# Shotcrete spraying robot

## Who needs it
- Tunnel and repair crews spray dry-mix concrete by hand, close to dust, rebound and unsupported ground.
- They need a remotely controlled robot on a light rail track that carries the nozzle along the wall.

## Volume
- 20 robots a year.

## Performance
- Wrist reach from the slewing axis: 1,493 to 2,838 mm, at up to 762 mm/s.
- Slewing: 220° at 110°/s.
- Raising and lowering: 30° above and 22° below level, at 35°/s.
- Wrist pitch: 220° at 110°/s, 220 N m.
- Wrist roll: 300° at 110°/s, 90 N m.
- Payload at the tool flange: 45 kg.
- The jet draws circles on the wall, adjustable from zero to at least 0.6 m across at 1.2 m from the nozzle's mouth, at up to 400 turns a minute.

## Limits
- Height above the floor with the arm level, at any reach: 2.2 m.
- Mass, dry, with carriage and track: 2,200 kg.
- Cement dust, rebound and a daily hosing down.

## Connections
- Mains: 380 V three-phase, 32 A five-pole inlet to IEC 60309, 11.5 kVA at most.
- Mix: 50 mm bore hose, air at 4 bar. Water at 5 bar.
- The controller stands apart and is joined by one multipole cable.

## Safety and service
- Pushed along the track by hand and locked by hand. It mustn't creep or tip in use.
- Emergency stop on the robot. From full speed and full load, slewing ends within 45°.
- No axis drops its load when power fails.
- The parts that wet the mix come out for cleaning without disturbing the nozzle's setting.
- Filters and control gear can be reached without removing the arm.

---

## What full reach does to the shoulder

The worst case is full reach with the wrist straight, which puts the flange and its 45 kg 3.03 m out. I allow 40 kg for the wrist; the sliding tubes, shafts and rod weigh 68 kg, centred 1.77 m out.

- Payload: 45 × 9.81 × 3.03 = 1.34 kN m
- Wrist: 40 × 9.81 × 2.84 = 1.11 kN m
- Sliding parts: 68 × 9.81 × 1.77 = 1.18 kN m
- Front-heavy fixed boom, allowance: 0.4 kN m

That makes about 4 kN m to lift. Slewing inertia is about 1,000 kg m², or 1.85 kJ at 110°/s.

## An arm that stays under the roof

| Choice | Taken | Alternative, and why it loses |
|---|---|---|
| Arm | Tilting boom with a sliding front | Two 1.42 m links with an elbow. At 1,493 mm reach the elbow stands √(1.42² − 0.75²) = 1.2 m off the shoulder line, so the shoulder must lie below 1.0 m. The power unit's top is at 1.29 m, and an elbow bent downward runs into it. |
| Power | One pump, oil on all five arm axes | A geared electric motor of 2 to 4 kW on each large axis. It works, but needs brakes and puts gearboxes on the boom. |
| Slide | Two round tubes | One round tube rolls under an off-centre tool and needs a key in the dust. |
| Wrist drive | Cylinders at the boom's rear, shafts inside the tubes | Actuators at the wrist. Each 10 kg there adds 280 N m to the tilt, and their hoses must follow 1,345 mm of stroke. |

## Force on each axis

The accumulator cycles between 65 and 70 bar, so I size at 65.

| Axis | Needs | Gets |
|---|---|---|
| Slew | 1.9 kN m to reach speed in 1 s | 63 bore ram on a 108 mm gear radius: 20.3 kN × 0.108 = 2.2 kN m |
| Tilt | 4.0 kN m | 90 bore: 41.4 kN × 0.145 m, its shortest lever, at −22° = 6.0 kN m |
| Extension | 0.75 kN of weight at 30°, about 1.6 kN of friction | 40/25 cylinder, pulling: 5.0 kN |
| Pitch | 220 N m | 40/18 cylinder on a 38.2 mm sprocket: 249 N m before losses |
| Roll | 90 N m | 32/20 cylinder: 122 N m before losses |
| Nozzle | 15 kg × 9.81 × 0.06 m = 9 N m | 25 N m motor |

Slewing needs only 220°, so two opposed rams push a rack. They end 604 mm from the middle, inside the cabinet's walls. Spears throttle the oil over the last 65 mm; the rack then sees 59 kN at most.

The column runs in taper rollers 416 mm apart. Its 118/60 section sees 4.0 kN m / 150,000 mm³ = 27 MPa.

The sliding tubes are 70/55. At the front bushes they carry 1.8 kN m / (2 × 20,800 mm³) = 43 MPa, and the payload bends them by about 2.7 mm at the wrist.

## Turning the wrist from 2 m behind it

Each wrist axis has two opposed cylinders pulling a duplex chain over a sprocket. Bevel gears of 45 to 15 teeth speed up a spline shaft, and the same pair slows it again in the wrist. The long shafts therefore carry a third of the torque.

Roll passes through the pitch axis by mitre gears, so its sprocket must also make up for pitch. Its cylinders need (300 + 220)° × 0.6615 mm = 344 mm of stroke and have 354.

## Drawing circles with the jet

The nozzle hangs from a ball pivot at the rear and a crank at the front. An oil motor turns the crank, fed by a power pack that stands apart. Two eccentric discs set the crank radius from 0 to 60 mm. Over 254 mm between pivots that is 13.7°, within the ball joint's 16°. A pin in a slotted plate stops the carrier from rolling.

## Oil and leads across moving joints

A rotary union under the hollow column passes pressure and return; eight leads go through its bore. At the tilt axis, hoses and leads hang in clamped loops behind the pivot pin. The supply hose must be a compact type, rated for a 70 mm bend. Mix and water hoses hang free from the tool.

Load-holding valves seal tilt, extension and wrist. A blocking valve shuts the slew rams when current fails.

## Standing on the track

About the front wheels the loaded boom tips with 4.0 − 300 kg × 9.81 × 0.41 m = 2.8 kN m. A 1,000 kg base resists with at least 4.0 kN m. Tank, motor and pump sit behind the slew axis to add to that.

A frame over each rail squeezes it between two M12 screws. At 20 N m each gives 20 / (0.2 × 0.012) = 8.3 kN, and by friction the four contacts would hold 4 × 0.15 × 8.3 = 5.0 kN. The hardest slew stop pushes with 6.4 rad/s² × 408 kg m = 2.6 kN. It also twists the carriage with up to 59 kN × 0.108 m = 6.4 kN m, or 4.4 kN each way at rails 1.45 m apart. Each rail needs 4.4 + 2.6 / 2 = 5.7 kN, where friction gives one frame only 2.5 kN, and less on a wet rail.

So the screws end in cones of 90°, which sit in countersunk holes in both sides of the rail. Each point takes 5.7 / 2 = 2.9 kN, and its 45° flanks let go only at the screw's own 8.3 kN, even without friction. The price is that the carriage locks only every 100 mm. Paint marks on the rails must show where, as a point that misses its hole holds by friction alone. So does one that meets set rebound in its hole, so the holes must be cleaned out before locking.

## Keeping the hose out of the cabinet

The cooler blows out through slots in the right wall, and the rear wall's intake filters are IP54, which covers splashes but no jet. Bare, both would let the daily hosing in. So each stands under a hood of 2 mm sheet that is open only below. To get in from straight ahead, a jet must rise 181 mm over 100 at the cooler and 172 mm over 90 at the filters, which is steeper than 60°. One that slants along the wall has up to √(354² + 100²) = 368 mm and √(282² + 90²) = 296 mm for that rise, and gets in from 26° and 30°. Either must come from below the hoods' feet, 640 mm above the floor, so the hose has to be held higher than that until the hoods have baffles, which aren't in the model yet.

The fan still breathes. The cooler's hood is open by 472 × 100 = 47,200 mm², its slots by 11 × 236 × 18 = 46,700 mm², and the two filter hoods by 2 × 288 × 90 = 51,800 mm². The left wall has no air slot, as the fan draws through the filters.

## Materials for twenty robots a year

Twenty a year pays for casting patterns and forming moulds, but not for dies.

| Pieces | Material | Process, and what it asks |
|---|---|---|
| Boom housing, nose, gear case, wrist | Aluminium A356 | Sand casting; 1.15° draft, machined seats |
| Slew case, pedestal, fork | Ductile iron | Sand casting; bores machined |
| Column, slew gear, rack, pivot pin | 42CrMo4 | Turning, hobbing or milling; ground seats, hardened teeth |
| Sliding tubes | C45 | Drawn tube, ground and hard-chromed |
| Guide bushes | Phosphor bronze | Turning; grease grooves |
| Carriage, base, tank | S235 | Sawn or laser-cut, welded |
| Cabinet | DC01, 2 and 3 mm | Laser and bend; the hoods' roofs welded in |
| Boom covers | ABS, 3 mm | Vacuum forming; split at the middle for draft |
| Shroud at the tilt joint | Coated fabric | Formed and trimmed |
| Nozzle, water ring | Acetal, brass | Turning |

Bearings, bevel gears, splines, chains, valves, encoders and all cylinders but the slew rams are bought.

## Building and cleaning it

Carriage and base are welded first. The locking screws go in once the carriage stands on its rails. Slew drive, power unit and cabinet follow, then the fork, the boom with its wrist, its covers and shroud, and last the tool. Most dowel holes are reamed through mating pieces together.

The front panel comes off by seven screws, four in front and three on top, and opens filter and valves. Three screws beside the hose elbow release elbow and water ring while the nozzle stays clamped. Four screws release each intake filter with its hood.

## Check against the brief

| Target | Verdict |
|---|---|
| Reach and angles | Met by stroke: extension 1,352 mm for 1,345, slew 430 for 415, tilt 151 for 149, pitch 150 for 146, roll 354 for 344 |
| Slew and tilt speed | Slew: to be tested. Tilt: not shown with the full load. Each needs about 40 l/min from a 57 l/min valve, and lifting the full load at full reach takes 4.0 kN m / (0.169 m × 6,362 mm²) = 37 of the 65 bar. If the valve is rated at the usual 70 bar drop, the 28 left pass about 57 × √(28 / 70) = 36 l/min, so tilt needs a larger one |
| Extension speed | Missed: at 762 mm/s, out or in, 57.5 l/min pass the valve on the bore side. It is rated for 57, and load lowers that. It needs a larger valve, with wider manifold drillings and hoses to the cylinder, all sized for the pressure the load leaves. |
| Payload | Met at the flange: 6.0 against 4.0 kN m. The wrist's torques allow its centre up to about 0.45 m from the pitch axis or 0.2 m from the roll axis, but not both at once. |
| Wrist torque | Each axis alone: to be tested for losses. Both at once: missed in one direction, as roll reacts on pitch and leaves 249 − 90 = 159 N m. It needs larger pitch cylinders that give 220 + 90 = 310 N m after losses, with chain, gears and valve to suit. |
| Wrist speed | Roll: to be tested. Pitch: not shown at full torque. With both axes moving, they need up to 4.4 and 4.3 l/min from 10 l/min valves. At 220 N m pitch has only 7.6 bar left, which pass about 3.3 l/min; its new valve must allow for that |
| Jet circle | Met: 2 × 1.535 m × tan 13.7° = 0.75 m, for 0.6 m asked |
| 400 turns a minute | Not shown: at full reach the tubes' 441 N / 2.7 mm = 163 N/mm under 85 kg swing at √(163,000 / 85) / 2π = 7.0 Hz, beside the crank's 6.7 Hz. It needs a counterweight or stiffer tubes, then to be tested for shaking |
| Height | Met with the nozzle hanging below the arm: 1.95 m. With the wrist turned up, the nozzle stands higher than 2.2 m. Does the buyer's limit cover spraying upward? |
| Mass | Estimated 1,995 kg; to be weighed |
| Mains | Met at the robot's inlet: √3 × 380 × 15.3 A = 10.1 of 11.5 kVA; the nozzle's power pack isn't counted |
| Mix, water, controller | Met: 50 mm hose elbow, water valve, one 50-pole socket; 5 bar over the 67.6 mm face seals pulls 0.6 kN on each of three M6 screws |
| Emergency stop | Button on the right wall. Slewing ends after 1.85 kJ / 3.03 kN m = 35°, plus valve delay; to be tested |
| Pushing by hand | To be tested; about 1,800 kg × 9.81 × 0.01 = 180 N on level rails |
| Holding without power | To be tested; only trapped oil holds. Missed for work under the raised boom, which needs a steel prop as well: its seats on boom and fork, clear of hoses and shroud, have to be worked out |
| Locking, tipping | Locking met, in a hard slew stop too: 2.9 kN on each screw's point, which holds 8.3 kN. Tipping met for steady loads. At full slewing speed 408 kg m × (1.92/s)² × 1.62 m adds 2.4 kN m, and 2.8 + 2.4 = 5.2 exceeds the 4.0 shown: the base's mass and centre have to be worked out before release, with ballast if they fall short. Then to be tested at that speed and in a hard tilt stop |
| Dust and hosing | To be tested with a hose: under the hoods, a jet from less than 640 mm above the floor still reaches the cooler's slots if it rises at 26° or more, and the intake filters at 30° or more. The hoods need baffles that stop it and still pass the air. The oil's temperature with the hoods on and other weak places are to be tested too |
| Service | Met for filters and mix parts, by the screws above. Control gear not shown: the cabinet's rear top comes off under the boom, but the switch box's lid faces the slew case 0.28 m away, its lowest screws 0.52 m down. Prove that reach, or turn the box to the rear panel |

Four more weak spots stay open:

- The pump gives about 58 l/min, so the large axes can't all run at full speed together for long. Does the buyer need that?
- The wrist's encoders sit at the sprockets and miss gear backlash and shaft wind-up. How exactly must the nozzle point?
- The controller must correct roll whenever pitch moves.
- The nozzle's motor needs an oil supply that the brief doesn't list. Can the site provide it, or must the robot's pump give 20 cm³ × 400/min = 8 l/min?

## Still to draw

The model that follows lacks the boom's prop, the larger extension and tilt valves with their hoses, the larger pitch cylinders with their chain, gears and valve, the hoods' baffles, and the nozzle drive's counterweight or stiffer tubes. All of them hold up its release.

design.py (build123d, millimetres) builds the pieces and their assembly, and ends with product, the parts list, where each made piece names the folder of its shop programs. Part 1 of 7:

FILE: design.py
"""Shotcrete spraying robot: a five-axis hydraulic polar robot on a rail carriage, with a nozzle drive under its wrist."""

import functools
import math
from bisect import bisect
from itertools import accumulate

from build123d import *


# ---- Main sizes of the robot
UNDERSIDE = 600  # of the robot's base, above the floor
PIVOT_HEIGHT, BOOM_RISE = 1080, 120
REACH, STROKE = 2838, 1345
WRIST_Y = STROKE - REACH
SLEW_POSE, BEND_POSE = 5, -90
SLEW_RANGE, TILT_UP, TILT_DOWN, BEND_RANGE, YAW_RANGE = 220, 30, 22, 220, 300

# ---- Track and carriage; z from the floor
TIE_W, TIE_H, TIE_WALL, TIE_LENGTH = 60, 40, 4, 2500
TIE_YS = (-1640, -740, 160, 1060)
RAIL_W, RAIL_H, RAIL_WALL, RAIL_X = 70, 140, 8, 725
RAIL_FRONT, RAIL_REAR = -1950, 1250
RAIL_TOP = TIE_H + RAIL_H
RAIL_SCREW_XS = (-16, 16)
STOP_W, STOP_H, STOP_T = 50, 85, 20
WHEEL_R, WHEEL_FLANGE_R, WHEEL_X, WHEEL_W = 80, 95, 672, 56
AXLE_D, AXLE_Z, AXLE_YS = 25, RAIL_TOP + WHEEL_R, (-410, 670)
BEAM, BEAM_WALL, BEAM_Z, BEAM_X = 60, 8, 530, 597
LEG_T, HUB_T, HUB, LEG_X, STRIP_T = 8, 40, 70, 665, 5
LEG_FOOT = AXLE_Z - HUB / 2
FRONT_LEG = ((BEAM_X, BEAM_Z), (411, BEAM_Z), (588, LEG_FOOT), (LEG_X, LEG_FOOT), (LEG_X, 333), (BEAM_X, 426))
PAD_T, FRONT_BOLT, REAR_BOLT = 25, (455, -476), (648, AXLE_YS[1])
REAR_LEG = ((LEG_X, LEG_FOOT), (LEG_X, 500), (625, 530), (625, UNDERSIDE - PAD_T), (BEAM_X, UNDERSIDE - PAD_T), (BEAM_X, BEAM_Z), (500, BEAM_Z),
            (LEG_X - HUB - 5, 380), (LEG_X - HUB - 5, LEG_FOOT))  # its horn stands under the rear pad
SHACKLE_Z = 470
RAIL_CLAMP_T, RAIL_CLAMP_Z, CLAMP_ARM_L = 20, RAIL_TOP - 16, 80  # the screws squeeze the rail just under its top wall
JAW_GAP, JAW_W, JAW_THREAD, BRIDGE_H, LOCK_SCREW_L = 8, 45, 25, 70, 62.4  # the wheels' flanges have 4.3 of play, and so meet the rail before a jaw can
RAIL_CLAMP_Y = AXLE_YS[1] - HUB_T / 2 - LEG_T - CLAMP_ARM_L - RAIL_CLAMP_T / 2
LOCK_POINT, LOCK_SEAT, LOCK_YS = 2.6, 5, [RAIL_CLAMP_Y + 100 * k for k in range(-14, 5)]  # the screws' cone points sit in holes along the rail, countersunk as for M5
SHIELD_D, SHIELD_BORE, WHEEL_CAP_T = 62, AXLE_D + 0.2, 4

# ---- Base and cabinet; z from the robot's underside, origin on the slew axis
FOOT_T, CHANNEL_H, CHANNEL_W, CHANNEL_T = 10, 115, 65, 12
DECK_T = 25
DECK = FOOT_T + CHANNEL_H + DECK_T
BASE_X, BASE_FRONT, BASE_REAR = 595, -380, 715
RIB_XS = (-575, -390, 390, 575)
BEARER_YS = (-270, 250, 470)
OUTRIGGER, OUTRIGGER_WALL, OUTRIGGER_Z, OUTRIGGER_LENGTH = 80, 10, 50, 100
CABINET_X, CABINET_FRONT, CABINET_REAR, CABINET_TOP = 610, -432, 730, 692
SKIN, CORNER_R, FLANGE, RETURN_X = 3, 8, 38, 570
FLANGE_X, FLANGE_YS = CABINET_X - 24, (CABINET_FRONT + 24, CABINET_REAR - 26)
PANEL_SCREWS = [(s * FLANGE_X, y) for s in (-1, 1) for y in (-380, 280, 600)] + [(x, FLANGE_YS[1]) for x in (-540, -180, 180, 540)]
FRONT_SCREW_X, FRONT_SCREW_ZS = 535, (195, 640)  # the front panel comes off from outside
FRONT_SCREWS = [(s * FRONT_SCREW_X, z) for s in (-1, 1) for z in FRONT_SCREW_ZS]
TOP_SCREWS = [(s * FLANGE_X, y) for s in (-1, 1) for y in (-340, 150, 640)] + [(x, y) for y in FLANGE_YS for x in (-500, 0, 500)] + [(s * FLANGE_X, -40) for s in (-1, 1)]
DOOR_Y, DOOR_Z, DOOR_W, DOOR_H = 350, 410, 440, 470
DOOR_SCREWS = [(DOOR_Y + a * (DOOR_W / 2 - 12), DOOR_Z + b * (DOOR_H / 2 - 12)) for a in (-1, 1) for b in (-1, 1)]
HANDLE_Y, HANDLE_Z, HANDLE_SPAN = 420, 290, 112
PLUG_AT, PURGE_AT = (-205, 255), (680, 608)
INLET_AT, SOCKET_AT, PANEL_EARTH_AT = (-120, 560), (20, 560), (-150, 440)
STOP_AT = (680, 640)  # on the right panel, outside the sweep of the boom's tail
GAUGE_AT, HATCH = (-330, 320), 220  # on the right panel too
AIR_FILTERS, AIR_FILTER_HOLE, FILLER_HOLE = ((-390, 350), (330, 350)), 292, 100
HOOD_T, HOOD_FLANGE, HOOD_TOP, HOOD_FOOT = 2, 18, 162, 310  # top and foot from the middle of what a hood covers; under its foot a jet gets in from 60 degrees if it comes from straight ahead, and from 26 if it slants along the wall
COOLER_HOOD, FILTER_HOOD = (236, 100), (144, 90)  # half the width and the depth, inside
COLLAR_R, COLLAR_H, COLLAR_T, COLLAR_SCREW_R = 315, 69, 2, 304

# ---- Slew drive
MODULE, GEAR_TEETH, COUNT_TEETH = 6, 36, 17
BACKLASH, COUNT_BACKLASH = 0.06, 0.2  # taken off each tooth of gear and rack, and of the encoder's pinion
GEAR_R = MODULE * GEAR_TEETH / 2
GEAR_Z, GEAR_W, GEAR_BORE = 195, 55, 100
COUNT_Y = GEAR_R + MODULE * COUNT_TEETH / 2
# The encoder's pinion is a scissor gear: two springs turn a loose half against it, so that both flanks of the slew gear are followed without play
COUNT_HUB, COUNT_FACE, SCISSOR_T, SCISSOR_SEAT = 12, 22, 6, 30
SCISSOR_CLIP_Z, SCISSOR_TURN = COUNT_FACE + SCISSOR_T + 0.2, 0.135  # in mesh each half stands turned by so many degrees
WINDOW_R, WINDOW_W, WINDOW_L, WINDOW_SHIFT, WINDOW_DEPTHS = 28, 10, 16.4, 0.5, (4, 2.4)  # the springs' blind windows; the loose half's lie shifted against its teeth
SCISSOR_WIRE, SCISSOR_COIL, SCISSOR_FREE, SCISSOR_FITTED = 0.8, 6, 21, 16
CLIP_GROOVE, CLIP_T = 28.6, 1.5  # DIN 471 30
RACK_Y, RACK_Z, RACK_W, RACK_H, RACK_HALF, RACK_GAPS = -124, 222, 44, 40, 285, 27
RAM_BORE, RAM_D, RAM_START, RAM_END, PISTON_L, RAM_CAP_T = 63, 73, 86, 542, 30, 62
# Over the last 65 of the rack's way a spear shuts the ram's port, and the oil round it leaves by a tapered groove or by a relief of 210 bar.
# That takes the loaded boom's 1.85 kJ at 110 degrees a second, with the other ram still driving; the rack sees 59 kN at most.
CUSHION_D, CUSHION_L, SPEAR_LEAD, THROTTLE_W, THROTTLE_DEPTH = 28, 65, 5, 2, 1
SPEAR_R, SPEAR_BORE, THROTTLE_START = CUSHION_D / 2 - 0.05, 20, PISTON_L + 2
RAM_CAP_R, CAP_FLAT, CAP_SPIGOT, CAP_NUT_D, CAP_NUT_SEAT = 65, 61, 12, 26, 14
CAP_PORT_Z, CAP_VALVE_Z, CAP_LINK_Y, CAP_INLET_Y = 13, 42, 43, 22.5
TIE_ROD, TIE_ROD_L, TIE_ROD_DEPTH = 34, 455, 22
CASE_X, CASE_FRONT, CASE_TOP, CASE_LEDGE = 170, -188, 285, 275
CASE_SCREWS = [(s * x, y) for s in (-1, 1) for x, y in ((112, 88), (142, -35))]
CASE_DOWELS = [(s * 145, 30) for s in (-1, 1)]
CASE_CLAMP_HOLES = [(s * x, y) for s in (-1, 1) for x, y in ((70, -150), (140, 140))]
PEDESTAL_R, PEDESTAL_TOP, PEDESTAL_FLANGE, PEDESTAL_SCREW_R = 146, 756, 25, 135
LOWER_ROLLER, UPPER_ROLLER = (110, 170, 38), (120, 180, 38)
LOWER_ROLLER_Z, UPPER_ROLLER_Z = 288, 704
COLUMN_D, COLUMN_BORE, COLUMN_FOOT, COLUMN_TOP, COLUMN_PILOT, FORK_SCREW_R = 160, 60, 156, 765, 120, 46
FORK_DOWEL_R = FORK_SCREW_R + 24
COLUMN_THREAD = 172
UNION_SEAT, UNION_SCREW_Z, UNION_SCREW_TURN, UNION_ARM, UNION_PORT, UNION_TOP = 62, 164, 70, (-85, 0), (85, 14, 62), COLUMN_FOOT + 20
RISER_X, RISER_D, RISER_BORE, RISER_THREAD = 19, 20, 12, 14
ENCODER_EARS, ENCODER_SHAFT, POST_PILOT, POST_HOLE, SETTING_WASHER_T, SLEW_POST_L, WRIST_POST_L = 60, 10, 10, 9, 3, 45, 100

# ---- Power unit
TANK_X, TANK_Y, TANK_W, TANK_D, TANK_H, TANK_T = 328, 490, 420, 380, 420, 4
TANK_FEET = [(a * (TANK_W / 2 + 18), b * (TANK_D / 2 - 5)) for a in (-1, 1) for b in (-1, 1)]
RETURN_AT, SPILL_AT, FILLER_AT, LEVEL_AT, DRAIN_AT = (120, 110), (50, -20), (120, -120), (-120, 60), (-60, -90)
SUCTION_AT, SIGHT_AT, BOSS_D, BOSS_THREAD, BOSS_L = (-140, 80), (-110, 370), 62, 48, 20  # in the left wall
TANK_RIM, TANK_GASKET_T = 10 + TANK_H, 2
TANK_LID = TANK_RIM + 10 + TANK_GASKET_T
TANK_SCREWS = [(x, s * (TANK_D / 2 - 16)) for s in (-1, 1) for x in (-194, -65, 65, 194)] + [(s * (TANK_W / 2 - 16), y) for s in (-1, 1) for y in (-58, 58)]
MOTOR_X, MOTOR_Y, MOTOR_AXIS = -390, 280, 132
MOTOR_FEET = [(s * 108, y) for s in (-1, 1) for y in (89, 267)]  # IEC 132M
ACCUMULATOR_AT, FILTER_AT, COOLER_AT = (400, -280), (-450, -300), (515, 110)
ACCUMULATOR_Z, ACCUMULATOR_PORT, FILTER_Z = 370, -390, 60
HATCH_AT = (ACCUMULATOR_AT[1], DECK + ACCUMULATOR_Z)  # in line with the gas valve
HATCH_SCREWS = [(a * (HATCH / 2 - 12), b * (HATCH / 2 - 12)) for a in (-1, 1) for b in (-1, 1)]
STAND_FEET = [(a * 70, b * 70) for a in (-1, 1) for b in (-1, 1)]
COOLER_FEET = [(a * 40, b * 150) for a in (-1, 1) for b in (-1, 1)]
BASE_MANIFOLD_AT = (-30, -308)
DECK_HOSE_AT, DECK_HOLE, DECK_EARTH_AT = (230, -20), 80, (-150, 660)
PLATE_X, PLATE_Y, PLATE_W, PLATE_FOOT, PLATE_TOP = -86, 590, 300, 35, 305
PLATE_SCREWS = [(s * (PLATE_W / 2 - 12), z) for s in (-1, 1) for z in (PLATE_FOOT + 12, PLATE_TOP - 12)]
BOX_X, BOX_BACK, BOX_FRONT, BOX_FOOT, BOX_TOP, BOX_WALL = 165, -24, 135, 20, 320, 3
BOX_FEET = [(s * 140, y) for s in (-1, 1) for y in (BOX_BACK - 16, BOX_FRONT + 30)]
BOX_LID_SCREWS = [(s * (BOX_X - 7), z) for s in (-1, 1) for z in (BOX_FOOT + 7, BOX_TOP - 7)]
ENTRY = (-138, 138, 28, 108)
BOARD_W, BOARD_H, BOARD_AT = 160, 130, (55, 150)
BOARD_HOLES = [(a * (BOARD_W / 2 - 5), b * (BOARD_H / 2 - 5)) for a in (-1, 1) for b in (-1, 1)]
ENCODER_PLUGS = [(26 * k, 52) for k in range(-2, 3)]
VALVE_PLUGS = [(12 * k - 70, 34) for k in range(5)]
CONTROL_PLUG, STOP_PLUG, OIL_PLUG, BLOCKER_PLUG, DUMP_PLUG, COIL_PLUG = (-4, 16), (-48, -54), (-18, -54), (22, -54), (40, -54), (58, -54)
CONTACTOR_AT, CONTACTOR_HOLES, EARTH_AT = (-95, 140), ((-25, -55), (25, 55)), (-126, 235)
# The holes of the entry plate: x, y and the cable's diameter. Each plug's lies straight above it.
LEAD_HOLES = {plug: (BOARD_AT[0] - plug[0], y, d) for plugs, y, d in ((ENCODER_PLUGS, 40, 5), (VALVE_PLUGS, 56, 5), ((STOP_PLUG, OIL_PLUG, BLOCKER_PLUG, DUMP_PLUG), 72, 6), ((CONTROL_PLUG,), 92, 12)) for plug in plugs}
MAINS_HOLE, EARTH_HOLE, MOTOR_HOLE, FAN_HOLE = (-95, 50, 16), (EARTH_AT[0], 38, 5), (-18, 72, 14), (-95, 94, 8)
# The boom's manifold and the base's: length, height, and the galleries' offset, depth, bore and thread
MANIFOLD_W, SERVICE_Z, SERVICE_THREAD = 120, -14, 16
MANIFOLD_L, MANIFOLD_H, GALLERY = 280, 50, (16, -36, 14, 18)
BASE_BLOCK_L, BASE_BLOCK_H, BASE_GALLERY = 400, 80, (17, -56, 18, 22)
STATIONS = (-99, -33, 33, 99)
PUMP_PORT_AT, UNLOADER_X, ACCUMULATOR_X, GAUGE_X, SLEW_STATION, DUMP_X = (-20, -24), -145, -65, -15, 45, 130
MANIFOLD_SCREWS, BASE_BLOCK_SCREWS = ([(a * x, b * 47) for a in (-1, 1) for b in (-1, 1)] for x in (66, 85))
# The faces as seen from above, with P at -y. ISO 10372-04-04: four M8, four ports on a circle with A at +x, and a locating pin between P and A
VALVE_SCREWS, PORT_R, VALVE_PIN = [(a * 22.2, b * 32.5) for a in (-1, 1) for b in (-1, 1)], 11.1, (9.9, -12.7)
# ISO 4401-05: four M6, and the ports P, B and both T
UNLOADER_SCREWS, UNLOADER_PORTS = [(a * 27, b * 23) for a in (-1, 1) for b in (-1, 1)], ((0, -16.7), (-10.3, -1.6), (-23.8, 9.5), (23.8, 9.5))
# ISO 4401-03: four M5, and the ports P and T
DUMP_SCREWS, DUMP_PORTS = [(-20.25, 15.5), (20.25, 16.25), (20.25, -16.25), (-20.25, -15.5)], ((1.25, -10.4), (1.25, 10.4))
SANDWICH_H, BLOCKER_H = 40, 45

# ---- Fork and tilt drive; origin on the tilt axis
NECK_R, FORK_FOOT, FORK_PARTING, FORK_FLOOR = 130, COLUMN_TOP - PIVOT_HEIGHT, -280, -255
CHEEK_IN, CHEEK_OUT, GATE_FLAT = 85, 125, -146
PIVOT_D, PIVOT_ROLLER, PIVOT_PIN_X = 40, (40, 68, 19), 105
PIVOT_SEAT, PIVOT_WAY, PIVOT_FLAT, PIVOT_NUT_X, PIVOT_END = 140, 62, 18.5, 170, 184
TILT_BUSH_D = 34
TILT_FOOT, LEVER, TILT_PIN = (400, -215), 170, 30
TILT_BORE, TILT_ROD, TILT_STROKE = 90, 40, 151
TILT_CUSHION, TILT_SPEARS = 15, (25, 56)  # the length of its end cushions, and their diameters at the cap and round the rod
STAY_SCREWS = [(s * PIVOT_PIN_X, 330) for s in (-1, 1)]

# ---- Boom; origin where the boom line crosses the slew axis, the wrist toward -y
HOUSING_FRONT, HOUSING_REAR, RIM, FLOOR_TOP, FLOOR = -865, 540, 80, -50, -62
WALL_IN, WALL_OUT, PAD_X, EAR_X, EAR_L, KEEL = 146, 158, 168, 184, 25, -208
CROSS_RIBS = ((-150, -120, -115), (230, 270, -98))  # they lead the tilt lever's load into the keels
EAR_SCREWS = [(s * 170, z) for s in (-1, 1) for z in (-50, 0, 50)]
EAR_DOWELS = [(s * 170, s * 25) for s in (-1, 1)]
HOUSING_CLAMP_HOLES = [(y, z) for y in (-560, 400) for z in (-20, 50)]
FLOOR_DRAINS = [(s * 124, y) for s in (-1, 1) for y in (-800, 480)]
BOOM_MANIFOLD_Y, BOOM_MANIFOLD_Z = -480, -65
SHROUD_SCREWS = [(146, y) for y in (-45, 45)]
GUIDE_T, GUIDE_W, GUIDE_H, GUIDE_R = 70, 368, 212, 45
NOSE_REAR, NOSE_COLLAR, NOSE_FRONT, NOSE_WALL, NOSE_RIB = HOUSING_FRONT - GUIDE_T, -1085, -1295, 70, 238
TUBE_X, TUBE_D, TUBE_BORE, TUBE_REAR, BUSH_D, BUSH_L = 92, 70, 55, 520, 80, 60
TUBE_PLAY, CHROME = 0.1, 0.025
REACH_SCREWS = [(a * 22, b * 38) for a in (-1, 1) for b in (-1, 1)]
REACH_BORE, REACH_ROD, REACH_PORTS = 40, 25, (-760, -700)
REACH_CUSHION, REACH_SPEARS, SPEAR_PLAY = 25, (20, 29), 0.1  # end cushions as on the tilt cylinder
YOKE_T, WIRE_Z, TORQUE_BUSH_L, TORQUE_GROOVE_R = 20, 41, 30, 25.5
GEAR_CASE_WALL, GEAR_CASE_REAR, GEAR_CASE_TOP, GEAR_CASE_FOOT, DRIVE_Y = 52, 778, 71, -78, 690
LID_SCREWS = [(s * 152, y) for s in (-1, 1) for y in (610, 755)]
WIRE_BOX_SCREWS = [(s * 22, 660) for s in (-1, 1)]
BEVEL_M, BEVEL_BACKLASH, MITRE_BACKLASH, CROWN_TEETH, PINION_TEETH, MITRE_TEETH = 3, 0.08, 0.12, 45, 15, 20
CROWN_BACK, PINION_BACK, MITRE_BACK = 48, 99, 54  # from a gear's apex to what lies behind its shims
SHIM = 1  # every pack of shims as drawn; it is made up at assembly, behind a gear to its backlash and under the side caps to 0.05 of end float
GEAR_SEAT, CROWN_BORE = 25, 30  # the ground seats of sprockets, drive crowns and mitres, and of the wrist's crowns
GEAR_KEY, KEY_IN_SHAFT, KEY_IN_HUB = (8, 7, 28), 4, 3.3  # DIN 6885 AB
PINION_SPLINE = (20, 18)  # DIN 5480, module 1: size and teeth
END_WASHER_T, END_SCREW_DEPTH, CLAMP_GAP = 5, 22, 1  # each shaft ends short of what its end screw clamps
CHAIN_PITCH, CHAIN_ROWS, CHAIN_LINKS, SPROCKET_TEETH, CHAIN_X = 15.875, 16.6, 37, 15, 245  # ISO 606 10B-2
CHAIN_R = CHAIN_PITCH / 2 / math.sin(math.pi / SPROCKET_TEETH)
CHAIN_RATE = CHAIN_PITCH * SPROCKET_TEETH / 360
CARTRIDGE_X, CARTRIDGE_L, CARTRIDGE_D, CARTRIDGE_SCREW_R = TUBE_X + CROWN_BACK, 80, 70, 44
ANCHOR_Y = DRIVE_Y - (CHAIN_LINKS - SPROCKET_TEETH / 2) * CHAIN_PITCH / 2  # of a chain's ends, with the wrist straight
ACTUATOR_ENDS, LUG_IN, LUG_OUT, LUG_W, LUG_H, LUG_SCREW_Z = (-170, 230), 32, 27, 40, 72, 27
SEAT_SCREW_ZS = [round(a * CHAIN_R + b * LUG_SCREW_Z, 2) for a in (-1, 1) for b in (-1, 1)]
BEND_CYLINDER, YAW_CYLINDER = (40, 18), (32, 20)  # bore and rod
BEND_STOP_Y, BEND_CUSHION, BEND_SPEAR = 110, 10, 22  # the face of a bend cylinder's stop tube, and the length and diameter of its cushion
SPLINE_D, SPLINE_TIP, TORQUE_D, TORQUE_WALL, TORQUE_BORE, TORQUE_SEAT_L = 25, -910, 46, 4.8, 37, 74
COVER_WALL, COVER_EDGE, BADGE_X, BADGE_Y, BADGE_Z, BADGE_R = 3, 12, 314, -104, -45, 100
# Rows of the cover: y, bottom, top, half width, fullness
COVER_ROWS = ((-1083, -135, 126, 206, 5), (-800, -170, 129, 207, 5.5), (-550, -198, 130, 208, 5.5), (-410, -203, 130, 212, 4.8), (-335, -204, 130, 242, 3.6),
              (-265, -205, 130, 298, 3.8), (-190, -205, 130, 320, 5.5), (0, -205, 128, 323, 6), (300, -202, 125, 323, 6), (500, -165, 120, 323, 6), (720, -108, 113, 321, 6), (806, -88, 110, 312, 6))
COVER_OPENING, COVER_SEAM = (176, -290, 660), 0.5
LATCHES = ((-1020, 1), (-1020, -1), (600, 1), (-650, 1), (-280, 1))
COVER_MOUNTS = ((112, -900, GUIDE_H / 2, 15), (135, 562, GEAR_CASE_TOP, 40))  # x, y, foot and height
SHROUD_X, SHROUD_BAND, CLOTH = 296, 22, 1.5

# ---- Service loops of the tilt joint, one set on each side between lever and cheek; origin on the tilt axis
SUPPLY_HOSE, TILT_HOSE, LEAD = 20, 16, 5
TILT_LANE, SCREW_LANE, SUPPLY_LANE, LEAD_LANE = 36, 48.5, 63, 79.5
SADDLE_X, SADDLE_Y, SADDLE_Z = 56, -40, -40  # the middle of the face on which a saddle and its cap close
SADDLE_W, SADDLE_L, SADDLE_H, SADDLE_CAP_H = 60, 30, BOOM_RISE + FLOOR - SADDLE_Z, 20
SADDLE_SCREW_YS = (-8, 8)
SQUEEZE, FLARE_L, FLARE = 0.5, 4, 15  # of hoses and leads between saddle and cap; the length and angle of the hose seats' mouths
RISER_TOP, RISER_STUB, UNION_NUT_THREAD, HOSE_BEND_R, LOOP_Y = FORK_FLOOR + 5, 22, 18, 20, 25
TILT_LOOP_TOP, TILT_ELBOW_SWING = (50, -26), 5
P_CLIP_X, P_CLIP_Y, P_CLIP_D, P_CLIP_W, P_CLIP_T, P_CLIP_ARM = 76, -45, 12, 15, 2, 16
P_CLIP_Z = FORK_FLOOR + P_CLIP_T + P_CLIP_D / 2

# ---- Wrist; origin on the bend axis
LOBE_R, LOBE_IN, LOBE_OUT, POCKET_D, POCKET_FLOOR, SIDE_SCREW_R = 108, 56, 126, 176, 65, 98
BLOCK_X, BLOCK_FRONT, BLOCK_REAR, BLOCK_HALF = 140, 108, 185, 84
PINION_SEAT, TUBE_SEAT, TUBE_SCREW_Y, ROD_SEAT, ROD_PIN_Y = PINION_BACK, 123, 160, 140, 160
BARREL_R, BARREL_X, BARREL_BORE, HUB_D, HUB_SCREW_R = 100, 52, 72, 105, 44
WRIST_NECK_R, WRIST_NECK_END, NECK_CAP_T, NECK_SKIRT, NECK_SCREW_R = 59, -172, 12, 28, 51
YAW_BEARING, YAW_SEAT = (35, 72, 17), -98
SIDE_SEAT, SIDE_COVER_T, SIDE_CAP_R, SIDE_CAP_SCREW_R = 140, 30, 56, 44
FLANGE_D, FLANGE_Z, FLANGE_SCREW_R, FLANGE_PILOT = 85, -196, 35, 30

# ---- Nozzle drive, in the wrist's coordinates; the carrier's origin is its rear pivot
POST_D, POST_END, POST_SCREW_R = 55, -328, 18
BRACKET_T, BRACKET_W, BRACKET_FRONT, BRACKET_REAR = 10, 90, -72, 167
ORBIT_Z, ORBIT_SCREW_R, ORBIT_HOLE = -385, 22.5, 32
DISC_D, DISC_OFFSET, THROW = 80, 30, 20
DISC_Y, CRANK_Y, REAR_PIVOT_Y = -73, -135, 118
REAR_STUD_L = 25
NOZZLE_TILT = math.degrees(math.atan2(THROW, REAR_PIVOT_Y - CRANK_Y))
HANGER_SPAN = math.hypot(THROW, REAR_PIVOT_Y - CRANK_Y)
HANGER_T, HANGER_DROP, CARRIER_T = 20, 100, 8
GUIDE_PIN, GUIDE_SLEEVE, GUIDE_SLEEVE_BORE, GUIDE_PIN_FOOT, GUIDE_SLOT = 10, 26, 10.05, 22, (80, 140)  # it keeps the carrier from rolling
GUIDE_SLEEVE_L, GUIDE_COLLAR, GUIDE_FLATS, GUIDE_SLOT_W = 18, 4, 15.8, 16
NOZZLE_Z, NOZZLE_D, NOZZLE_TIP, NOZZLE_REAR, NOZZLE_SCREW_R = -160, 68, -335, 50, 41
CLAMP_YS, CLAMP_SCREW_X = (-200, -72), 43
SPARE_HOLES = [(s * 20, y) for s in (-1, 1) for y in (-170, -110)]  # in the carrier, between the clamps
WETTING_L, HOSE_BORE, NOZZLE_FLANGE, NOZZLE_SLEEVE, NOZZLE_GROOVES = 60, 50, 24, 9, (17, 25)
ELBOW_R, ELBOW_TAIL, ELBOW_SWING, ELBOW_FLANGE, BACKING_T = 62, 62, 22, 8, 8

# ---- Fits and foundry
PRESS, PLAY, DRAFT = 0.09, 0.06, 1.15
RING_PRESS, SMALL_PRESS, SHAFT_PRESS, COLUMN_PRESS = 0.02, 0.012, 0.014, 0.03  # of a bearing in its housing (N7); on a shaft to 18, a thicker one and the column (m5)
PIN_PRESS = 0.02  # of a dowel pin in its reamed hole
PITCH = {3: 0.5, 4: 0.7, 5: 0.8, 6: 1, 8: 1.25, 10: 1.5, 12: 1.75, 16: 2, 20: 2.5}
PORT_PITCH = 1.5  # of every oil port, ISO 9974
RIVET_NUT = {4: 6, 5: 7}  # its hole, by its thread
CLEAR = {3: 3.4, 4: 4.5, 5: 5.5, 6: 6.6, 8: 9, 10: 11, 12: 13.5, 16: 17.5, 20: 22}

S235, S355, C45, DC01 = "mild steel S235", "structural steel S355", "steel C45", "steel DC01"
CHROME_MOLY, FREE, IRON, BRONZE = "alloy steel 42CrMo4", "free-cutting steel 11SMnPb30", "ductile iron", "phosphor bronze"
LIGHT, LIGHT_SHEET, CAST_LIGHT, ACETAL = "aluminium 6061-T6", "aluminium 5052-H32", "aluminium A356", "acetal (POM)"

X, Y, Z = Vector(1, 0, 0), Vector(0, 1, 0), Vector(0, 0, 1)
SIDES = (-1, 1)
UPWARD = (Align.CENTER, Align.CENTER, Align.MIN)
CUT = Mode.SUBTRACT


# ---- Features: each works on the BuildPart that is open
def facing(at, way, spin=0):
    """A place whose z points along way; its x lies along X (along Y, if way is X), turned by spin."""
    way = Vector(way).normalized()
    first = Y if abs(way.X) > 0.9 else X
    return Plane(at, x_dir=first - way * first.dot(way), z_dir=way).location * Rot(0, 0, spin)


def circle_of(count, r, start=0):
    return [(r * math.cos(a), r * math.sin(a)) for a in (math.radians(start + 360 * k / count) for k in range(count))]


def at_z(points, z):
    return [(x, y, z) for x, y in points]


def at_y(points, y):
    return [(x, y, z) for x, z in points]


def at_x(points, x):
    return [(x, y, z) for y, z in points]


def shifted(points, by):
    return [(u + by[0], v + by[1]) for u, v in points]


def edges_through(points, closed=True):
    """Lines through the points (u, v); a third number rounds that corner, or chamfers it if negative."""
    flat, runs = [Vector(p[0], p[1]) for p in points], []
    for k, p in enumerate(points):
        here, size = flat[k], p[2] if len(p) > 2 else 0
        if not size:
            runs.append((here, None, here))
            continue
        back, ahead = (flat[k - 1] - here).normalized(), (flat[(k + 1) % len(flat)] - here).normalized()
        half = math.radians(back.get_angle(ahead)) / 2
        cut = size / math.tan(half) if size > 0 else -size
        a, b = here + back * cut, here + ahead * cut
        runs.append((a, Edge.make_three_point_arc(a, here + (back + ahead).normalized() * (size / math.sin(half) - size), b) if size > 0 else Edge.make_line(a, b), b))
    edges = []
    for k, (_, corner, end) in enumerate(runs):
        edges += [corner] if corner else []
        start = runs[(k + 1) % len(runs)][0]
        if (closed or k < len(runs) - 1) and (start - end).length > 1e-6:
            edges.append(Edge.make_line(end, start))
    return edges


def outline(points, plane=Plane.XY):
    return plane * Face(Wire(edges_through(points)))


def oblong(u0, u1, v0, v1, r=0):
    return [(u0, v0, r), (u1, v0, r), (u1, v1, r), (u0, v1, r)]


def beside(points, gap, closed=True):
    """The same corners, gap to the left of the way they run."""
    flat, out = [Vector(p[0], p[1]) for p in points], []
    for k, p in enumerate(points):
        ways = [(flat[(j + 1) % len(flat)] - flat[j]).normalized() for j in (k - 1, k) if closed or 0 <= j < len(flat) - 1]
        a, b = Z.cross(ways[0]), Z.cross(ways[-1])
        to = flat[k] + (a + b) * (gap / (1 + a.dot(b)))
        r = p[2] if len(p) > 2 else 0
        out.append((to.X, to.Y, max(r - gap * math.copysign(1, ways[0].cross(ways[-1]).Z), 0.5) if r > 0 else r))
    return out


def slab(points, plane, thickness, mode=Mode.ADD):
    extrude(outline(points, plane), amount=thickness, dir=plane.z_dir, mode=mode)


def block(x0, x1, y0, y1, z0, z1, r=0, mode=Mode.ADD):
    slab(oblong(*sorted((x0, x1)), *sorted((y0, y1)), r), Plane.XY.offset(min(z0, z1)), abs(z1 - z0), mode)


def drafted(points, plane, start, end, mode=Mode.ADD):
    """An anticlockwise outline at start along the plane's normal, narrowing by the draft toward end."""
    loft([outline(points, plane.offset(start)), outline(beside(points, lean(end - start)), plane.offset(end))], ruled=True, mode=mode)


def journal(bore):
    """The radius of a shaft under a bearing of this bore."""
    return (bore + (SHAFT_PRESS if bore > 18 else SMALL_PRESS)) / 2


def lean(height):
    return abs(height) * math.tan(math.radians(DRAFT))


def turned(points, place=Location(), mode=Mode.ADD):
    """A profile (r, z) revolved about the z of place."""
    revolve(place * outline(points, Plane.XZ), axis=Axis.Z.located(place), mode=mode)


def folded(points, thickness, plane, width):
    """Bent sheet: one face runs through the points, the metal lies to their left."""
    other = beside(points, thickness, closed=False)
    ends = [Edge.make_line(points[k][:2], other[k][:2]) for k in (0, -1)]
    extrude(plane * Face(Wire.combine(edges_through(points, False) + edges_through(other, False) + ends)[0]), amount=width, dir=plane.z_dir)


def rounds(points, way, d, length, mode=Mode.ADD):
    with Locations(*[facing(p, way) for p in points]):
        Cylinder(d / 2, length, align=UPWARD, mode=mode)


def holes(points, way, d, depth):
    rounds(points, way, d, depth, CUT)


def pointed(at, way, d, depth):
    """A hole that ends in the drill's point of 118 degrees."""
    turned([(0, 0), (d / 2, 0), (d / 2, depth), (0, depth + 0.3 * d)], facing(at, way), CUT)


def tapped(points, way, d, depth):
    """Blind threads, with the tap drill three pitches deeper."""
    holes(points, way, d, depth)
    holes(points, way, core_drill(d), depth + 3 * PITCH[d])


def core_drill(d):
    return round(d - PITCH[d] + 0.01, 1)


def oil_ports(points, way, d, depth=13):
    holes(points, way, d, depth)
    holes(points, way, d - PORT_PITCH, depth + 3 * PORT_PITCH)


def grease_ways(ways, thread=6):
    """Each is (mouth, way, depth): a thread for a nipple, whose tap drill runs on to the part that it feeds."""
    for at, way, depth in ways:
        holes([at], way, thread, min(depth, 8))
        holes([at], way, core_drill(thread), depth)


def seats(points, way, d, depth, lead=0.6):
    """Bores with a lead-in chamfer."""
    for p in points:
        turned([(0, 0), (d / 2 + lead, 0), (d / 2, lead), (d / 2, depth), (0, depth)], facing(p, way), CUT)


def countersunk(points, way, d, depth):
    """Holes for ISO 10642 heads."""
    for p in points:
        turned([(0, 0), (1.12 * d, 0), (CLEAR[d] / 2, 1.12 * d - CLEAR[d] / 2), (CLEAR[d] / 2, depth), (0, depth)], facing(p, way), CUT)


def hexagon(at, way, across, length, mode=Mode.ADD):
    slab(circle_of(6, across / math.sqrt(3)), Plane(facing(at, way)), length, mode)


def keyways(seat, start, way, count=2):
    """Slots for the keys that reach from start along way; the first lies on +X."""
    width, _, length = GEAR_KEY
    for x in (seat / 2 - KEY_IN_SHAFT, -seat / 2 - 1)[:count]:
        slab(key_outline(width, *sorted((start, start + way * (length + width / 2)))), Plane.YZ.offset(x), KEY_IN_SHAFT + 1, CUT)


def keyed_bore(d, z0, z1, count=2):
    """A hub's bore with a lead-in at both ends, and its keyways."""
    turned([(0, z0), (d / 2 + 0.6, z0), (d / 2, z0 + 0.6), (d / 2, z1 - 0.6), (d / 2 + 0.6, z1), (0, z1)], mode=CUT)
    for s in (1, -1)[:count]:
        block(0, s * (d / 2 + KEY_IN_HUB), -GEAR_KEY[0] / 2, GEAR_KEY[0] / 2, z0, z1, mode=CUT)


def spline_section(hub):
    """The outline of the drive pinion's spline, in the hub or on the shaft; its flanks are drawn straight"""
    (size, teeth), grow = PINION_SPLINE, 0.1 * hub
    flank = [(size / 2 - 1.1 + grow, 1.1 - 0.5 * grow), (size / 2 - 0.1 + grow, 0.5 - 0.5 * grow)]
    tooth = [Vector(r, s * half) for s in SIDES for r, half in flank[::-s]]
    return [tuple(p.rotate(Axis.Z, 360 * k / teeth))[:2] for k in range(teeth) for p in tooth]


def box_tube(w, h, wall, r, plane, length):
    slab(oblong(-w / 2, w / 2, -h / 2, h / 2, r), plane, length)
    slab(oblong(wall - w / 2, w / 2 - wall, wall - h / 2, h / 2 - wall, max(r - wall, 0)), plane, length, CUT)


def across(y):
    """The plane (x, z) at y; its normal is -Y."""
    return Plane.XZ.offset(-y)


def tooth_half(teeth, module, r, backlash):
    """Half the angle of an involute tooth of 20 degrees at the radius r."""
    base = module * teeth / 2 * math.cos(math.radians(20))
    involute = lambda a: math.tan(a) - a
    return (math.pi / 2 - backlash / module) / teeth + involute(math.radians(20)) - involute(math.acos(min(base / r, 1)))


def spur_teeth(teeth, z, width, backlash=BACKLASH):
    """Cuts the gaps of a spur gear; a tooth lies on +X."""
    pitch_r = MODULE * teeth / 2
    root, tip = pitch_r - 1.25 * MODULE, pitch_r + MODULE + 1.5
    angle, nose = math.radians(20), 0.2 * MODULE
    corner = (math.pi / 4 - 1.25 * math.tan(angle)) * MODULE + backlash / 2 - nose * math.tan(math.pi / 4 - angle / 2)
    polar = lambda r, a: Vector(r * math.cos(a), r * math.sin(a), z)
    flank = lambda r, s: polar(r, s * (math.pi / teeth - tooth_half(teeth, MODULE, r, backlash)))

    def hobbed(k, s):
        """The root's fillet in four steps, as the hob's rounded corner leaves it."""
        centre = Vector(root + nose, (1.25 * MODULE - nose) / math.tan(angle) * (k / 4) ** 1.5)
        cut = centre + (centre - Vector(pitch_r, 0)).normalized() * nose
        return polar(cut.length, s * (math.atan2(cut.Y, cut.X) - (centre.Y - corner) / pitch_r))

    start = math.hypot(hobbed(4, 1).X, hobbed(4, 1).Y)
    edges = [Edge.make_line(hobbed(0, -1), hobbed(0, 1)), Edge.make_line(flank(tip, -1), flank(tip, 1))]
    for s in SIDES:
        edges += [Edge.make_spline([hobbed(k, s) for k in range(4)] + [flank(start, s)]), Edge.make_spline([flank(start + (tip - start) * (k / 5) ** 1.5, s) for k in range(6)])]
    gap = Face(Wire.combine(edges)[0])
    extrude([gap.rotate(Axis.Z, 360 * (k + 0.5) / teeth) for k in range(teeth)], amount=width, dir=Z, mode=CUT)


def bevel_wheel(teeth, mate, face, back, hub, phase=0, backlash=BEVEL_BACKLASH):
    """A straight bevel gear below its cone's apex, which is the origin; a tooth lies this share of a pitch past +X."""
    cone, pitch_r = math.atan2(teeth, mate), BEVEL_M * teeth / 2
    toe, spur = 1 - 2 * face / (BEVEL_M * math.hypot(teeth, mate)), teeth / math.cos(cone)
    heel = lambda h: (pitch_r + h * math.cos(cone), h * math.sin(cone) - BEVEL_M * mate / 2)
    flank = []
    for f in (0, 0.33, 0.67, 1):
        h = (f * 2.25 - 1.25) * BEVEL_M
        r = BEVEL_M * spur / 2 + h
        half = tooth_half(spur, BEVEL_M, r, backlash)
        flank.append((h - r * (1 - math.cos(half)), r * math.sin(half)))
    flank[0] = (-1.6 * BEVEL_M, flank[0][1])
    section = lambda f: Wire.make_polygon([Vector(heel(h)[0], s * w, heel(h)[1]) * f for s in SIDES for h, w in flank[::-s]])
    tooth = Solid.make_loft([section(0.998), section(toe + 0.002)], True)
    root, rim = heel(-1.3 * BEVEL_M), heel(-3 * BEVEL_M)
    turned([(0, -back), (hub / 2, -back), (hub / 2, rim[1]), rim, root, (root[0] * toe, root[1] * toe), (0, root[1] * toe)])
    add([tooth.rotate(Axis.Z, 360 * (k + phase) / teeth) for k in range(teeth)])


def bevel_toe(teeth, mate, face):
    """How far the small end of such a gear lies from its apex."""
    return round((BEVEL_M * mate / 2 + 1.3 * BEVEL_M * math.sin(math.atan2(teeth, mate))) * (1 - 2 * face / (BEVEL_M * math.hypot(teeth, mate))), 2)


def key_outline(width, z0, z1):
    return oblong(-width / 2, width / 2, z0, z1, width / 2)


# ---- Track
def make_tie():
    with BuildPart() as p:
        box_tube(TIE_W, TIE_H, TIE_WALL, 6, Plane.YZ.offset(-TIE_LENGTH / 2), TIE_LENGTH)
        holes([(s * RAIL_X + x, 0, TIE_H / 2) for s in SIDES for x in RAIL_SCREW_XS], -Z, CLEAR[8], TIE_WALL)
        holes([(s * RAIL_X + x, 0, -TIE_H / 2) for s in SIDES for x in RAIL_SCREW_XS], Z, 16, TIE_WALL)
    return p.part


def make_rail():
    with BuildPart() as p:
        box_tube(RAIL_W, RAIL_H, RAIL_WALL, 10, across(RAIL_REAR), RAIL_REAR - RAIL_FRONT)
        holes([(x, y, -RAIL_H / 2) for y in TIE_YS for x in RAIL_SCREW_XS], Z, 8, RAIL_WALL)  # M8
        for s in SIDES:
            countersunk([(s * RAIL_W / 2, y, RAIL_CLAMP_Z - TIE_H - RAIL_H / 2) for y in LOCK_YS], -s * X, LOCK_SEAT, RAIL_WALL)
    return p.part


def make_rail_stop():
    with BuildPart() as p:
        slab([(-STOP_W / 2, 0), (STOP_W / 2, 0), (STOP_W / 2, STOP_H, 6), (-STOP_W / 2, STOP_H, 6)], Plane.XY, STOP_T)
    return p.part


# ---- Carriage
def beam(length):
    with BuildPart() as p:
        box_tube(BEAM, BEAM, BEAM_WALL, BEAM_WALL, Plane.YZ.offset(-length / 2), length)
    return p.part


def make_cross_beam():
    return beam(2 * BEAM_X)


def make_side_beam():
    return beam(AXLE_YS[1] - AXLE_YS[0] - BEAM)


def make_axle_beam():
    return beam(2 * (LEG_X - HUB - 5))


def make_front_leg():
    with BuildPart() as p:
        slab(FRONT_LEG, Plane.XY, LEG_T)
    return p.part


def make_rear_leg():
    with BuildPart() as p:
        slab(REAR_LEG, Plane.XY, LEG_T)
    return p.part


def make_knee_strip():
    """Closes the outer edge of a front leg."""
    with BuildPart() as p:
        folded([(LEG_X, LEG_FOOT + HUB), (*FRONT_LEG[4], 2 * STRIP_T + 2), (*FRONT_LEG[5], STRIP_T + 2), FRONT_LEG[0]], STRIP_T, across(HUB_T / 2), HUB_T)
    return p.part


LEG_SLOPE = math.degrees(math.atan2(FRONT_LEG[1][1] - FRONT_LEG[2][1], FRONT_LEG[1][0] - FRONT_LEG[2][0]))


def strip(length):
    with BuildPart() as p:
        block(0, length, -HUB_T / 2, HUB_T / 2, 0, STRIP_T)
    return p.part


def make_inner_strip():
    return strip(346)


def make_rear_strip():
    return strip(REAR_LEG[1][1] - LEG_FOOT - HUB)


def make_axle_hub():
    with BuildPart() as p:
        block(-HUB, 0, -HUB_T / 2, HUB_T / 2, -HUB / 2, HUB / 2)
        holes([(0, 0, 0)], -X, AXLE_D, HUB)
        holes([(-HUB / 2, 0, -HUB / 2)], Z, 8, HUB)
    return p.part


def make_front_pad():
    with BuildPart() as p:
        slab([(-55, -30, 6), (55, -30, 6), (55, AXLE_YS[0] - BEAM / 2 - FRONT_BOLT[1]), (-55, AXLE_YS[0] - BEAM / 2 - FRONT_BOLT[1])], Plane.XY, PAD_T)
        holes([(0, 0, 0)], Z, CLEAR[20], PAD_T)
    return p.part


def make_rear_pad():
    with BuildPart() as p:
        slab([(BEAM_X - REAR_BOLT[0], -45), (50, -45, 6), (50, 45, 6), (BEAM_X - REAR_BOLT[0], 45)], Plane.XY, PAD_T)
        holes([(0, 0, 0)], Z, CLEAR[20], PAD_T)
    return p.part


def make_tow_lug():
    with BuildPart() as p:
        slab([(-24, -24, 24), (24, -24, 24), (24, BEAM_Z - SHACKLE_Z), (-24, BEAM_Z - SHACKLE_Z)], Plane.XY, 15)
        holes([(0, 0, 0)], Z, 18, 15)
    return p.part


def make_rail_clamp():
    """Straddles the rail. A screw in each jaw squeezes it, so that their force closes in the bridge and none reaches the ties."""
    near, far = (RAIL_X + s * (RAIL_W / 2 + JAW_GAP) for s in SIDES)
    low, throat, heel = RAIL_CLAMP_Z - 18, RAIL_TOP + JAW_GAP, LEG_X - BEAM - 5
    with BuildPart() as p:
        slab([(near - JAW_W, low, 4), (near, low), (near, throat, JAW_GAP), (far, throat, JAW_GAP), (far, low), (far + JAW_W, low, 4), (far + JAW_W, throat + BRIDGE_H, 45), (RAIL_X - 15, throat + BRIDGE_H, 20),
              (LEG_X + 5, AXLE_Z + BEAM / 2 + 5, 10), (heel, AXLE_Z + BEAM / 2 + 5, 10), (heel, AXLE_Z - BEAM / 2 - 5, 10), (near - JAW_W, throat, 20)], Plane.XY, RAIL_CLAMP_T)
        for x, s in zip((near, far), SIDES):
            holes([(x, RAIL_CLAMP_Z, RAIL_CLAMP_T / 2)], s * X, 12, JAW_THREAD)  # M12
            holes([(x + s * JAW_W, RAIL_CLAMP_Z, RAIL_CLAMP_T / 2)], -s * X, CLEAR[12], JAW_W - JAW_THREAD)
    return p.part


def make_clamp_arm():
    """Holds a rail clamp ahead of the rear wheel."""
    return beam(CLAMP_ARM_L)


def make_locking_screw():
    """Its cone point of 90 degrees sits in a countersunk hole of the rail, and so holds without friction."""
    tip = LOCK_SCREW_L + LOCK_POINT
    with BuildPart() as p:
        turned([(0, -tip), (3, -tip), (6, 3 - tip), (6, 0), (0, 0)])
        hexagon((0, 0, 0), Z, SPANNER[12], 7.5)
    return p.part


def make_wheel():
    seat = 26 - RING_PRESS / 2
    with BuildPart() as p:
        turned([(seat, 0, -0.6), (WHEEL_FLANGE_R, 0, -2), (WHEEL_FLANGE_R, 12), (WHEEL_R, 16), (WHEEL_R, WHEEL_W, -2), (seat, WHEEL_W, -0.6),
                (seat, WHEEL_W - 15), (22.5, WHEEL_W - 15), (22.5, 15), (seat, 15)])
    return p.part


def make_axle():
    """Its z = 0 is the leg's outer face."""
    head = WHEEL_X - LEG_X + WHEEL_W + WHEEL_CAP_T
    with BuildPart() as p:
        turned([(0, -HUB), (journal(AXLE_D), -HUB, -1), (journal(AXLE_D), head), (16.5, head), (16.5, head + 6, -1), (0, head + 6)])
        holes([(0, -20, -HUB / 2)], Y, 8, 40)
    return p.part


def sleeve(outside, bore, length, edge=0.4):
    with BuildPart() as p:
        turned(oblong(bore / 2, outside / 2, 0, length, -edge))
    return p.part

def shield(length):
    """Its z = 0 bears on a wheel bearing's inner ring; its disc keeps rebound and wash water off the seal."""
    bore = SHIELD_BORE / 2
    with BuildPart() as p:
        turned([(bore, 0), (16.5, 0), (16.5, 0.6), (SHIELD_D / 2, 0.6), (SHIELD_D / 2, length, -0.6), (bore, length)])
    return p.part


def make_axle_spacer():
    return shield(WHEEL_X - LEG_X)


def make_wheel_cap():
    return shield(WHEEL_CAP_T)


# ---- Base frame
def channel(length):
    """Its back lies in y = 0, its flanges point to +y."""
    with BuildPart() as p:
        block(-length / 2, length / 2, 0, CHANNEL_W, -CHANNEL_H / 2, CHANNEL_H / 2)
        block(-length / 2, length / 2, CHANNEL_T, CHANNEL_W, CHANNEL_T - CHANNEL_H / 2, CHANNEL_H / 2 - CHANNEL_T, mode=CUT)
    return p.part


def make_end_channel():
    return channel(2 * BASE_X)


def make_side_channel():
    return channel(BASE_REAR - CHANNEL_W - BASE_FRONT)


def make_bearer():
    return channel(2 * (BASE_X - CHANNEL_W))


def make_rib():
    with BuildPart() as p:
        slab([(0, 0), (CHANNEL_W - CHANNEL_T, 0), (CHANNEL_W - CHANNEL_T, 40), (30, CHANNEL_H - 2 * CHANNEL_T), (0, CHANNEL_H - 2 * CHANNEL_T)], Plane.XY, 12)
    return p.part


def make_foot():
    with BuildPart() as p:
        block(-55, 55, -30, BASE_FRONT - FRONT_BOLT[1], 0, FOOT_T, 6)
        holes([(0, 0, 0)], Z, CLEAR[20], FOOT_T)
    return p.part


def make_outrigger():
    with BuildPart() as p:
        box_tube(OUTRIGGER, OUTRIGGER, OUTRIGGER_WALL, 12, across(OUTRIGGER_LENGTH), OUTRIGGER_LENGTH)
        holes([(0, REAR_BOLT[0] - BASE_X, -OUTRIGGER / 2)], Z, CLEAR[20], OUTRIGGER)
    return p.part


def make_foot_spacer():
    return sleeve(48, CLEAR[20], OUTRIGGER_Z, 1)


def make_crush_sleeve():
    """Stands inside an outrigger, so that its bolt clamps solid steel."""
    return sleeve(36, CLEAR[20], OUTRIGGER - 2 * OUTRIGGER_WALL, 1)


def make_deck():
    with BuildPart() as p:
        block(-BASE_X, BASE_X, CABINET_FRONT + 12, BASE_REAR, -DECK_T, 0, 5)
        holes([(0, 0, 0), (*DECK_HOSE_AT, 0)], -Z, DECK_HOLE, DECK_T)
        holes(at_z(shifted([DRAIN_AT], (TANK_X, TANK_Y)), 0), -Z, 45, DECK_T)
        holes(at_z(CASE_SCREWS, 0), -Z, CLEAR[16], DECK_T)
        holes(at_z(shifted(MOTOR_FEET, (MOTOR_X, MOTOR_Y)), 0), -Z, CLEAR[10], DECK_T)
        holes(at_z(CASE_DOWELS, 0), -Z, 12, DECK_T)
        holes(at_z(SLEW_POSTS, 0), -Z, POST_HOLE, DECK_T)
        holes(at_z(PANEL_SCREWS + [DECK_EARTH_AT], 0), -Z, 6, DECK_T)  # M6
        holes(at_z(shifted(BASE_BLOCK_SCREWS, BASE_MANIFOLD_AT) + [(PLATE_X - x, PLATE_Y - y) for x, y in BOX_FEET] + [UNION_ARM], 0), -Z, 8, DECK_T)  # M8
        holes(at_z(UNIT_FEET, 0), -Z, 10, DECK_T)  # M10
    return p.part


SLEW_POSTS = [(s * ENCODER_EARS, COUNT_Y) for s in SIDES]
UNIT_FEET = shifted(TANK_FEET, (TANK_X, TANK_Y)) + shifted(STAND_FEET, ACCUMULATOR_AT) + shifted(STAND_FEET, FILTER_AT) + shifted(COOLER_FEET, COOLER_AT)


# ---- Cabinet, in the robot's coordinates
COLLAR_SCREWS = circle_of(6, COLLAR_SCREW_R, 30)
SOCKET_SCREWS = [q for at in (INLET_AT, SOCKET_AT) for q in shifted(circle_of(4, 45, 45), at)]
AIR_FILTER_CORNERS = circle_of(4, 218, 45)
AIR_FILTER_SCREWS = [q for at in AIR_FILTERS for q in shifted(AIR_FILTER_CORNERS, at)]


def panel_holes(in_flange):
    for x, y in filter(in_flange, PANEL_SCREWS):
        holes([(x, y, DECK)], Z, 7, SKIN)
        holes([(x, y, CABINET_TOP - SKIN)], -Z, 14, SKIN)  # for the driver
    holes(at_z(filter(in_flange, TOP_SCREWS), CABINET_TOP - SKIN), -Z, RIVET_NUT[5], SKIN)


def side_panel(side):
    """A wall with flanges at top and bottom, which wraps round both corners."""
    x, top, bend = side * CABINET_X, CABINET_TOP - SKIN, 2 * SKIN
    upright = [(x - side * FLANGE, DECK), (x, DECK, bend), (x, top, bend), (x - side * FLANGE, top)]
    plan = [(side * RETURN_X, CABINET_FRONT), (x, CABINET_FRONT, CORNER_R + SKIN), (x, CABINET_REAR, CORNER_R + SKIN), (side * RETURN_X, CABINET_REAR)]
    folded(upright[::side], SKIN, across(CABINET_REAR - 15), CABINET_REAR - CABINET_FRONT - 30)
    folded(plan[::side], SKIN, Plane.XY.offset(DECK + bend), top - DECK - 2 * bend)
    panel_holes(lambda q: q[0] * side > RETURN_X)


def make_left_panel():
    face = -CABINET_X
    with BuildPart() as p:
        side_panel(-1)
        slab(oblong(DOOR_Y - DOOR_W / 2 + 24, DOOR_Y + DOOR_W / 2 - 24, DOOR_Z - DOOR_H / 2 + 24, DOOR_Z + DOOR_H / 2 - 24, 10), Plane.YZ.offset(face), SKIN, CUT)
        holes(at_x(DOOR_SCREWS, face), X, RIVET_NUT[5], SKIN)
        holes(at_x([PLUG_AT, PURGE_AT], face), X, 22, SKIN)
    return p.part


def make_right_panel():
    with BuildPart() as p:
        side_panel(1)
        for k in range(11):
            slab(oblong(COOLER_AT[1] - 118, COOLER_AT[1] + 118, 221 + 24 * k, 239 + 24 * k, 6), Plane.YZ.offset(CABINET_X - SKIN), SKIN, CUT)
        holes(at_x([STOP_AT, GAUGE_AT], CABINET_X), -X, 22.5, SKIN)
        slab([(y + HATCH_AT[0], z + HATCH_AT[1], r) for y, z, r in oblong(24 - HATCH / 2, HATCH / 2 - 24, 24 - HATCH / 2, HATCH / 2 - 24, 10)], Plane.YZ.offset(CABINET_X - SKIN), SKIN, CUT)
        holes(at_x(shifted(HATCH_SCREWS, HATCH_AT), CABINET_X), -X, RIVET_NUT[5], SKIN)
    return p.part


def end_panel(y, side):
    top, bend = CABINET_TOP - SKIN, 2 * SKIN
    folded([(y - side * FLANGE, DECK), (y, DECK, bend), (y, top, bend), (y - side * FLANGE, top)][::side], SKIN, Plane.YZ.offset(1 - RETURN_X), 2 * RETURN_X - 2)
    panel_holes(lambda q: abs(q[1] - y) < FLANGE)


def make_front_panel():
    """It is the hatch for the filter, the valves and the slew's grease nipples."""
    with BuildPart() as p:
        end_panel(CABINET_FRONT, -1)
        holes(at_y(FRONT_SCREWS, CABINET_FRONT), Y, 7, SKIN)
    return p.part


def make_panel_strip():
    """Welded behind a side panel's front edge; the front panel lies on it. Its x runs outward from its screws."""
    half = (FRONT_SCREW_ZS[1] - FRONT_SCREW_ZS[0]) / 2
    with BuildPart() as p:
        block(-18, RETURN_X + 20 - FRONT_SCREW_X, -half - 20, half + 20, 0, SKIN, 4)
        holes([(0, s * half, 0) for s in SIDES], Z, RIVET_NUT[5], SKIN)
    return p.part


def make_rear_panel():
    half = AIR_FILTER_HOLE / 2
    with BuildPart() as p:
        end_panel(CABINET_REAR, 1)
        for x, z in AIR_FILTERS:
            slab(oblong(x - half, x + half, z - half, z + half, 2), across(CABINET_REAR), SKIN, CUT)
        holes(at_y([INLET_AT, SOCKET_AT], CABINET_REAR), -Y, 60, SKIN)
        holes(at_y(SOCKET_SCREWS + AIR_FILTER_SCREWS, CABINET_REAR), -Y, RIVET_NUT[5], SKIN)
        holes(at_y([PANEL_EARTH_AT], CABINET_REAR), -Y, 6, SKIN)  # M6
    return p.part


def top_half(end):
    """The top parts at the column, so that either half comes off with the boom in place."""
    on_half = lambda q: q[1] * end > 0
    with BuildPart() as p:
        slab([(-CABINET_X, 0), (CABINET_X, 0), (CABINET_X, end, CORNER_R + SKIN), (-CABINET_X, end, CORNER_R + SKIN)], Plane.XY.offset(-SKIN), SKIN)
        holes([(0, 0, 0)], -Z, 260, SKIN)
        holes(at_z(filter(on_half, TOP_SCREWS), 0), -Z, 6.5, SKIN)
        holes(at_z(filter(on_half, COLLAR_SCREWS), 0), -Z, RIVET_NUT[5], SKIN)
        if end > 0:
            holes(at_z(shifted([FILLER_AT], (TANK_X, TANK_Y)), 0), -Z, FILLER_HOLE, SKIN)
    return p.part


def make_front_top():
    return top_half(CABINET_FRONT)


def make_rear_top():
    return top_half(CABINET_REAR)


def make_door():
    """Its x runs along the cabinet's side, its y up."""
    with BuildPart() as p:
        block(-DOOR_W / 2, DOOR_W / 2, -DOOR_H / 2, DOOR_H / 2, 0, 2, 8)
        holes(at_z(shifted(DOOR_SCREWS, (-DOOR_Y, -DOOR_Z)), 0), Z, 6, 2)
        holes([(HANDLE_Y - DOOR_Y, HANDLE_Z - DOOR_Z + s * HANDLE_SPAN / 2, 0) for s in SIDES], Z, CLEAR[5], 2)
    return p.part


def make_hatch():
    """A charging head goes on the accumulator through it."""
    with BuildPart() as p:
        block(-HATCH / 2, HATCH / 2, -HATCH / 2, HATCH / 2, 0, 2, 8)
        holes(at_z(HATCH_SCREWS, 0), Z, 6, 2)
    return p.part
